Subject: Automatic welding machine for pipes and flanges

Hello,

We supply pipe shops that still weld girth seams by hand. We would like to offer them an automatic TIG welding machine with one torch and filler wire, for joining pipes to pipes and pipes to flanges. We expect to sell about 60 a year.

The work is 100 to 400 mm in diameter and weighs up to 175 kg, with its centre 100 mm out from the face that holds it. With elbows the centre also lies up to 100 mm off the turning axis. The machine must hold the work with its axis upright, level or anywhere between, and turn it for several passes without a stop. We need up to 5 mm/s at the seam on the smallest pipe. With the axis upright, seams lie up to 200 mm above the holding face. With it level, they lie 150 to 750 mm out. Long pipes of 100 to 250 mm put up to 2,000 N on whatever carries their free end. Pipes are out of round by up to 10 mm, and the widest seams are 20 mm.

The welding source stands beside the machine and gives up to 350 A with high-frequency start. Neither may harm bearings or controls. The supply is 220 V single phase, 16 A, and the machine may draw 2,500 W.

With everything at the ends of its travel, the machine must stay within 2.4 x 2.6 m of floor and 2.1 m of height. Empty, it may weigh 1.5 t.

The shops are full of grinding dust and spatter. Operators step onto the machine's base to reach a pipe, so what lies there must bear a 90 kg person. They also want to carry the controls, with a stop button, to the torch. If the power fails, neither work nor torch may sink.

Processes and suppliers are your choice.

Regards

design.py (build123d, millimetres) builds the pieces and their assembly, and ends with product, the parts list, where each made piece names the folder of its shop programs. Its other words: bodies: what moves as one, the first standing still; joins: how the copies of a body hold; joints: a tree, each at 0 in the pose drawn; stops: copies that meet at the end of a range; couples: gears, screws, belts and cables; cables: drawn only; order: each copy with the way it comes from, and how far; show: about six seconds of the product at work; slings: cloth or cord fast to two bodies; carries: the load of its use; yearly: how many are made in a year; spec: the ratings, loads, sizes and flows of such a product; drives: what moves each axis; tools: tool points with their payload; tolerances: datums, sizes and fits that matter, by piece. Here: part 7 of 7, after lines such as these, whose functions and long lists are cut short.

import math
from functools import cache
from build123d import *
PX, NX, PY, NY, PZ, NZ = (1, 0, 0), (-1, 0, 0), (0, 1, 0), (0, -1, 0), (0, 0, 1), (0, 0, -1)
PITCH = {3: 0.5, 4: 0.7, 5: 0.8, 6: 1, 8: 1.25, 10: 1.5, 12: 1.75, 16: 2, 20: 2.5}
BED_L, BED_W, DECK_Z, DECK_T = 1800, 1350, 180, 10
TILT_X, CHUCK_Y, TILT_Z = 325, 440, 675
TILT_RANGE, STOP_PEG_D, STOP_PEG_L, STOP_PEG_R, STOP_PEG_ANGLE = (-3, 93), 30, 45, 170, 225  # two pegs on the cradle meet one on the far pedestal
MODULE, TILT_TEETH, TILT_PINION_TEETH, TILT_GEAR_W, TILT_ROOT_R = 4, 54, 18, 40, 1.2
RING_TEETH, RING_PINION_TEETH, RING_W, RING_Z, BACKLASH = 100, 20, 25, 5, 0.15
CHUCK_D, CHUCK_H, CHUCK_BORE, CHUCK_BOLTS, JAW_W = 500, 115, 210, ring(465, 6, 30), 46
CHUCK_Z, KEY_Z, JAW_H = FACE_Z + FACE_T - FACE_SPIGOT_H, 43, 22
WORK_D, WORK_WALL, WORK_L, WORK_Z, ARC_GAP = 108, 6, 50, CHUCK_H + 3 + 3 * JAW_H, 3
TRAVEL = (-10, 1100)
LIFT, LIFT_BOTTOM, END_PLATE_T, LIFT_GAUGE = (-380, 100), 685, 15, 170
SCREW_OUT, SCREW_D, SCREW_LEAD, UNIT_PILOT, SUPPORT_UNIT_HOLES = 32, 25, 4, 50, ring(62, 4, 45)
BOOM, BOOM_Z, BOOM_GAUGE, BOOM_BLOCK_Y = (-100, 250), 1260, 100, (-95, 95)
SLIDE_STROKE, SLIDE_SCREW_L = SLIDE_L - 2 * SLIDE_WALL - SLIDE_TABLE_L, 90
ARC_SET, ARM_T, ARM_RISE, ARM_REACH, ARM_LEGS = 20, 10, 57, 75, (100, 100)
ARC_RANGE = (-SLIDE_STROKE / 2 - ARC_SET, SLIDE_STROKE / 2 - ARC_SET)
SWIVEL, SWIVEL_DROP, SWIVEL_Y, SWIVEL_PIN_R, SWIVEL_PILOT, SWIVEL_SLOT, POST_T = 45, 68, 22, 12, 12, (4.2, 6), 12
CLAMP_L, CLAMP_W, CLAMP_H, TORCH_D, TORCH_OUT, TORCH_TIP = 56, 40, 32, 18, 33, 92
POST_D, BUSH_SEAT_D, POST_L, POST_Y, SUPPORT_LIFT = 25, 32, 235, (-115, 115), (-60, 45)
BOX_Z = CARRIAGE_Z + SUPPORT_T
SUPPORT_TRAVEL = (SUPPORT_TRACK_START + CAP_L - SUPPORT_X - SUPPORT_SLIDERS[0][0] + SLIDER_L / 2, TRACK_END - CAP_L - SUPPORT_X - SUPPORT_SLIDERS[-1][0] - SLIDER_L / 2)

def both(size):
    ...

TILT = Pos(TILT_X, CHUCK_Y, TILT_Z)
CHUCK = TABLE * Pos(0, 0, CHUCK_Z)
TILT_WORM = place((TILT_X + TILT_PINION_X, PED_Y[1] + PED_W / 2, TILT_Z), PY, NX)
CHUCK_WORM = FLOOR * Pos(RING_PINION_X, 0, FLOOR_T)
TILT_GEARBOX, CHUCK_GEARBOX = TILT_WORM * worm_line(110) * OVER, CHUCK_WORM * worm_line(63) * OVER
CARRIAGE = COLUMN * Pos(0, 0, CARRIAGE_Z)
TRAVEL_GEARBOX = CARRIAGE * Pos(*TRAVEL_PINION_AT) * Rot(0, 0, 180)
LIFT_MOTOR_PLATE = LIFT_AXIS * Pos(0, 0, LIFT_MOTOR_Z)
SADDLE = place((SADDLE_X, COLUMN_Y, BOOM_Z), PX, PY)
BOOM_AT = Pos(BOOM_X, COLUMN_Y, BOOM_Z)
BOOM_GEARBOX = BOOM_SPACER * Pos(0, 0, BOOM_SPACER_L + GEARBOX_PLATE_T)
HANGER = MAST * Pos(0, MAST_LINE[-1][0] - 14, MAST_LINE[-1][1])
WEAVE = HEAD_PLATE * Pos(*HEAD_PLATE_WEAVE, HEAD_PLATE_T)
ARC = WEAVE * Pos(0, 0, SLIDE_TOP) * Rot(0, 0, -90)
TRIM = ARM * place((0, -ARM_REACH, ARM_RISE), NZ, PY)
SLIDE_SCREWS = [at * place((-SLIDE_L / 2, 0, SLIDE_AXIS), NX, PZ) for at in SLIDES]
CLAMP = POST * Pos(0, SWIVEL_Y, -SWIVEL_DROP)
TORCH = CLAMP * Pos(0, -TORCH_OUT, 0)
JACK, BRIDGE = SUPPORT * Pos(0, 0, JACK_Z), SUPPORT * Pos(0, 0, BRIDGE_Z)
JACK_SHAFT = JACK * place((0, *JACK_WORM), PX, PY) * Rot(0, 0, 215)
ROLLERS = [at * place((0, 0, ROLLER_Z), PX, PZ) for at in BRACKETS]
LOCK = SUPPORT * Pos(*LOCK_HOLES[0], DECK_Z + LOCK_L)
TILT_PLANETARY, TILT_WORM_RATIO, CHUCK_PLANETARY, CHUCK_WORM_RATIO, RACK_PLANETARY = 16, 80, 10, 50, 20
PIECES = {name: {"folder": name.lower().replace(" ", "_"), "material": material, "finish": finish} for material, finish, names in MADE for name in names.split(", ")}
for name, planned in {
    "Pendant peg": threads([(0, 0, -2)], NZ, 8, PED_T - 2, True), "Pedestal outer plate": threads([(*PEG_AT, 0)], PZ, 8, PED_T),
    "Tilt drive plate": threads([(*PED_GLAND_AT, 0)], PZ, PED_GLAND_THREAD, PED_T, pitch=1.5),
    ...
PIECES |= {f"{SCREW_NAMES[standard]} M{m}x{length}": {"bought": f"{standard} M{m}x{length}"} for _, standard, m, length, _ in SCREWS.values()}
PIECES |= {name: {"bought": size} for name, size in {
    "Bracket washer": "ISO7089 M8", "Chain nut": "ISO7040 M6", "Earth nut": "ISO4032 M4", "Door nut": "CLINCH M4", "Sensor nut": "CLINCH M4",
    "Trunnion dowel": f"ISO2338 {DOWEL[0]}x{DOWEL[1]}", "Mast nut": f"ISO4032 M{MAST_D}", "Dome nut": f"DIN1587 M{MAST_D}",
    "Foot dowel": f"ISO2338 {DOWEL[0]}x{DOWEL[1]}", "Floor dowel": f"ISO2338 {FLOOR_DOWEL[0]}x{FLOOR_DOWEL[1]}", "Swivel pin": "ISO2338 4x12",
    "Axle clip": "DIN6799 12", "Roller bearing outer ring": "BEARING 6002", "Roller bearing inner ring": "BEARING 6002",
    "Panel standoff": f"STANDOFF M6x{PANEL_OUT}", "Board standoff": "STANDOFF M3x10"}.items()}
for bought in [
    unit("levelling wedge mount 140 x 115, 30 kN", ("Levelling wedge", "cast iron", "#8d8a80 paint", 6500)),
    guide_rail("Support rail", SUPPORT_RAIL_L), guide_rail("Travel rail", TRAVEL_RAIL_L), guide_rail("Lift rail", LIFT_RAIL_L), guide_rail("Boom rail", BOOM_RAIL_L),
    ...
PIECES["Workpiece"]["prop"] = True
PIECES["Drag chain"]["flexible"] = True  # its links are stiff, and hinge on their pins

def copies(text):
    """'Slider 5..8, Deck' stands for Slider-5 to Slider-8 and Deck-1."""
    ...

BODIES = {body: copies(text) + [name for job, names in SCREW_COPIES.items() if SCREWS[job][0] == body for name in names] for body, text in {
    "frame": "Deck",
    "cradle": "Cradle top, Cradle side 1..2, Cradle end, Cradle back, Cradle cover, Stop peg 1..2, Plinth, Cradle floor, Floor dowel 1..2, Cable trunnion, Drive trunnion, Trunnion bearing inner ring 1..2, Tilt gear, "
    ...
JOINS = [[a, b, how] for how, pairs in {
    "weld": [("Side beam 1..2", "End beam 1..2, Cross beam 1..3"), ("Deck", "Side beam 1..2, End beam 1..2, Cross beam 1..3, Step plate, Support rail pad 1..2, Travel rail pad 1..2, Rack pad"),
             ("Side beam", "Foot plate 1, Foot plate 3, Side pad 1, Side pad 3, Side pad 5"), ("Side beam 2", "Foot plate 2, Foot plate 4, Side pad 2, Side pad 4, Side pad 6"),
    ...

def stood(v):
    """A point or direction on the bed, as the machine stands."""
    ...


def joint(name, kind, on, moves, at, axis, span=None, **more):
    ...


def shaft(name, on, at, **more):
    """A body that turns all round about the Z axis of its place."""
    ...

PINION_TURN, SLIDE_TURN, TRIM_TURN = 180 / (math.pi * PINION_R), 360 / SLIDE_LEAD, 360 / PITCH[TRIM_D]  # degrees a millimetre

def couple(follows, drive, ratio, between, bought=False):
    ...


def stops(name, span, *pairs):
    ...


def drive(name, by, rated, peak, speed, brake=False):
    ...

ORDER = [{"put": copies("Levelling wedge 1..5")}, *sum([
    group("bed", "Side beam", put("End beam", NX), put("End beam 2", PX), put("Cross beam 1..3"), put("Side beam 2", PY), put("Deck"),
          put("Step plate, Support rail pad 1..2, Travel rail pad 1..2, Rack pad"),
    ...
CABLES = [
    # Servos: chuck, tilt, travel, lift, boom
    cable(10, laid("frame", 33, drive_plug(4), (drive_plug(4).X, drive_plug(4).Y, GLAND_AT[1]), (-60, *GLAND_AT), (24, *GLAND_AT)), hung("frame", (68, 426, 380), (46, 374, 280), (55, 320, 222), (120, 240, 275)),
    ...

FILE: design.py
TIP, WORK_END = (TORCH * Pos(0, 0, -TORCH_TIP)).position, CHUCK_Z + WORK_Z + WORK_L


def over_seam(x, z):
    """The tungsten over the seam, with the arc height slide in its middle."""
    return {"travel": round(x - TIP.X, 1), "boom": round(CHUCK_Y - TIP.Y, 1), "lift": round(z + ARC_GAP + ARC_SET - TIP.Z, 1), "arc height": -ARC_SET}


product = {
    "name": "Pipe and flange welding machine",
    "yearly": 60,
    "pieces": PIECES,
    "bodies": BODIES,
    "joins": JOINS,
    # Each pair is aligned and bolted up, and its dowel holes are then reamed through both pieces.
    "tolerances": {"together": [["Step plate", "Pedestal foot"], *[["Cradle side", mate] for mate in ("Cable trunnion", "Drive trunnion", "Cradle floor")]]},
    "joints": [
        joint("tilt", "hinge", "frame", "cradle", TILT, PY, TILT_RANGE),
        joint("chuck", "hinge", "cradle", "table", TILT, PZ),
        joint("travel", "slide", "frame", "carriage", CARRIAGE, PX, TRAVEL),
        # Lift and arc height move anywhere; the controller only keeps their lowest part from the table and the work
        joint("lift", "slide", "carriage", "saddle", SADDLE, PZ, LIFT, after={"travel": TRAVEL[1]}),
        joint("boom", "slide", "saddle", "boom", BOOM_AT, PY, BOOM),
        joint("weave", "slide", "boom", "weave table", WEAVE, PX, both(SLIDE_STROKE)),
        joint("arc height", "slide", "weave table", "arc table", ARC, PZ, ARC_RANGE, after={"lift": LIFT[1]}),
        joint("trim", "slide", "arc table", "trim table", TRIM, PY, both(SLIDE_STROKE)),
        joint("swivel", "hinge", "trim table", "torch", CLAMP, PY, (-SWIVEL, SWIVEL), holds_by=copies("Swivel screw, Swivel post")),
        joint("support travel", "slide", "frame", "support", JACK, PX, SUPPORT_TRAVEL, after={"lock screw": 360}, holds_by=copies("Lock screw, Deck")),
        joint("lock screw", "screw", "support", "lock screw", LOCK, PZ, (0, 360 * math.ceil((BOX_Z - DECK_Z) / PITCH[10])), pitch=PITCH[10], comes_out=True),
        joint("support lift", "slide", "support", "support head", BRIDGE, PZ, SUPPORT_LIFT, holds_by=copies("Jack screw, Jack")),
        joint("hanger", "hinge", "boom", "hanger", HANGER, PY, slack=True),
        shaft("tilt pinion", "frame", TILT_WORM), shaft("tilt worm", "frame", TILT_GEARBOX), shaft("tilt rotor", "frame", TILT_GEARBOX),
        shaft("chuck pinion", "cradle", CHUCK_WORM), shaft("chuck worm", "cradle", CHUCK_GEARBOX), shaft("chuck rotor", "cradle", CHUCK_GEARBOX),
        shaft("travel pinion", "carriage", TRAVEL_GEARBOX), shaft("travel rotor", "carriage", TRAVEL_GEARBOX), shaft("lift screw", "carriage", LIFT_MOTOR_PLATE),
        shaft("boom pinion", "saddle", BOOM_GEARBOX), shaft("boom rotor", "saddle", BOOM_GEARBOX),
        shaft("weave screw", "boom", SLIDE_SCREWS[0]), shaft("arc screw", "weave table", SLIDE_SCREWS[1]), shaft("trim screw", "arc table", SLIDE_SCREWS[2]),
        shaft("handwheel", "support", JACK_SHAFT, holds_by=copies("Jack worm, Jack")),
        shaft("near roller", "support head", ROLLERS[0]), shaft("far roller", "support head", ROLLERS[1]),
    ],
    "stops": [
        *stops("tilt", TILT_RANGE, "Stop peg, Stop peg 3", "Stop peg 2, Stop peg 3"),
        *stops("travel", TRAVEL, "Slider 5, Stop buffer", "Slider 7, Stop buffer 2"),
        *stops("lift", LIFT, "Nut bracket, Stop buffer 3", "Nut bracket, Stop buffer 4"),
        *stops("boom", BOOM, "Stop buffer 5, Stop collar", "Stop buffer 6, Stop collar 2"),
        *stops("weave", both(SLIDE_STROKE), *["Slide table, Slide frame"] * 2),
        *stops("arc height", ARC_RANGE, *["Slide table 2, Slide frame 2"] * 2),
        *stops("trim", both(SLIDE_STROKE), *["Slide table 3, Slide frame 3"] * 2),
        *stops("swivel", (-SWIVEL, SWIVEL), *["Swivel pin, Swivel post"] * 2),
        *stops("support travel", SUPPORT_TRAVEL, "Slider, Cover cap", "Slider 3, Cover cap 2"),
        *stops("support lift", SUPPORT_LIFT, "Support post, Support base", "Jack screw, Jack"),
    ],
    "couples": [
        couple("tilt pinion", "tilt", -TILT_TEETH / TILT_PINION_TEETH, "Tilt pinion, Tilt gear"),
        couple("tilt worm", "tilt pinion", TILT_WORM_RATIO, "Tilt worm, Tilt worm wheel", True),
        couple("tilt rotor", "tilt worm", TILT_PLANETARY, "Tilt sun, Tilt carrier", True),
        couple("chuck pinion", "chuck", -RING_TEETH / RING_PINION_TEETH, "Chuck pinion, Ring gear"),
        couple("chuck worm", "chuck pinion", CHUCK_WORM_RATIO, "Chuck worm, Chuck worm wheel", True),
        couple("chuck rotor", "chuck worm", CHUCK_PLANETARY, "Chuck sun, Chuck carrier", True),
        couple("travel pinion", "travel", -PINION_TURN, "Rack pinion, Travel rack"),
        couple("travel rotor", "travel pinion", RACK_PLANETARY, "Rack sun, Rack carrier", True),
        couple("lift screw", "lift", -360 / SCREW_LEAD, "Ball screw, Ball nut", True),
        couple("boom pinion", "boom", PINION_TURN, "Rack pinion 2, Boom rack"),
        couple("boom rotor", "boom pinion", RACK_PLANETARY, "Rack sun 2, Rack carrier 2", True),
        couple("weave screw", "weave", SLIDE_TURN, "Stepper screw, Slide nut", True),
        couple("arc screw", "arc height", -SLIDE_TURN, "Stepper screw 2, Slide nut 2", True),
        couple("trim", "trim screw", 1 / TRIM_TURN, "Trim nut, Trim screw"),
        couple("support lift", "handwheel", 1 / 360, "Jack screw, Jack worm", True),
    ],
    "drives": [
        drive("tilt", "Tilt servo, Tilt rotor", 1500, 1900, 4.7, True),  # limited to what the worm reducer bears
        drive("chuck", "Chuck servo, Chuck rotor", 650, 900, 7.2, True),
        drive("travel", "Travel servo, Travel rotor", 1000, 2000, 100),
        drive("lift", "Lift servo, Lift rotor", 1750, 3500, 50, True),
        drive("boom", "Boom servo, Boom rotor", 520, 1200, 50),
        drive("weave", "Stepper, Stepper screw", 150, 300, 25),
        drive("arc height", "Stepper 2, Stepper screw 2", 150, 300, 15),
    ],
    "tools": [{"on": "Torch-1", "at": stood(TIP), "payload_kg": 2},
              {"on": "Chuck body-1", "at": stood((CHUCK * Pos(0, 0, CHUCK_H + 100)).position), "payload_kg": 175}],
    "slings": [["Drag chain-1", "frame", "carriage"], ["Lower bellows-1", "carriage", "saddle"], ["Upper bellows-1", "carriage", "saddle"]],

    # Supply: 220 V 16 A from the inlet, through main switch, breaker, filter and contactor, to five servo drives (1.5 mm2, 14 A peak at the tilt motor).
    # Earth has its own screw on the panel, the bed, the shell and the door, and goes by a core of each hybrid cable to its servo.
    # 24 V 10 A from the power supply, through the fuse module: PLC with its limit switches 2 A, pendant 2 A, fan 2 A, feeder 4 A, safety relay with its loads 6 A.
    # Each servo has one hybrid cable from its drive for motor, encoder and brake. Each stepper (1.5 A) has ten cores from its driver for motor and absolute encoder.
    # The tilt and lift drives work their brakes (0.5 A each) through the interface board, whose suppressors let them close fast; its third relay starts the welder.
    # The chuck's drive works its brake (0.5 A) through a relay of its own on the rail.
    # Each servo axis but the chuck has a switch before both stops, on a PLC input. The boom's two, the steppers, the feeder and the gas valve share the head cable.
    # Either stop button opens the safety relay: safe torque off at all five drives, and no supply to contactor, brakes, stepper drivers and the PLC's outputs.
    # Welding current (350 A), gas and water come from a separate source and stay outside the cabinet: torch socket, drag chain, feeder, torch;
    # back by chuck, faceplate, stem, brushes and two 35 mm2 leads to the return socket. Torch, wire, chuck and rollers are all insulated from the bed.
    # Arc voltage is taken between torch and return; the sensor gives it to a PLC input, which steers the arc height slide.
    "cables": CABLES,
    "order": ORDER,
    "show": [
        {"move": over_seam(TILT_X + WORK_D / 2, TILT_Z + WORK_END), "seconds": 0.6},
        {"move": {"chuck": 180, "weave": 4}, "seconds": 1, "steady": True},
        {"move": {"chuck": 360, "weave": -4}, "seconds": 1, "steady": True},
        {"move": {"lift": 90, "boom": 100, "weave": 0, "arc height": 0}, "seconds": 0.8},
        {"move": {"tilt": 90, "travel": 360}, "seconds": 1.6},
        {"move": over_seam(TILT_X + WORK_END, TILT_Z + WORK_D / 2), "seconds": 1},
        {"move": {"chuck": 720}, "seconds": 1.5, "steady": True},
    ],
    "carries": [{"on": ["Chuck body-1"], "newtons": 1750}, {"on": ["Roller-1", "Roller-2"], "newtons": 2000}],
    "spec": {"grams": 1100000, "volts": 220, "watts": 2500},
}
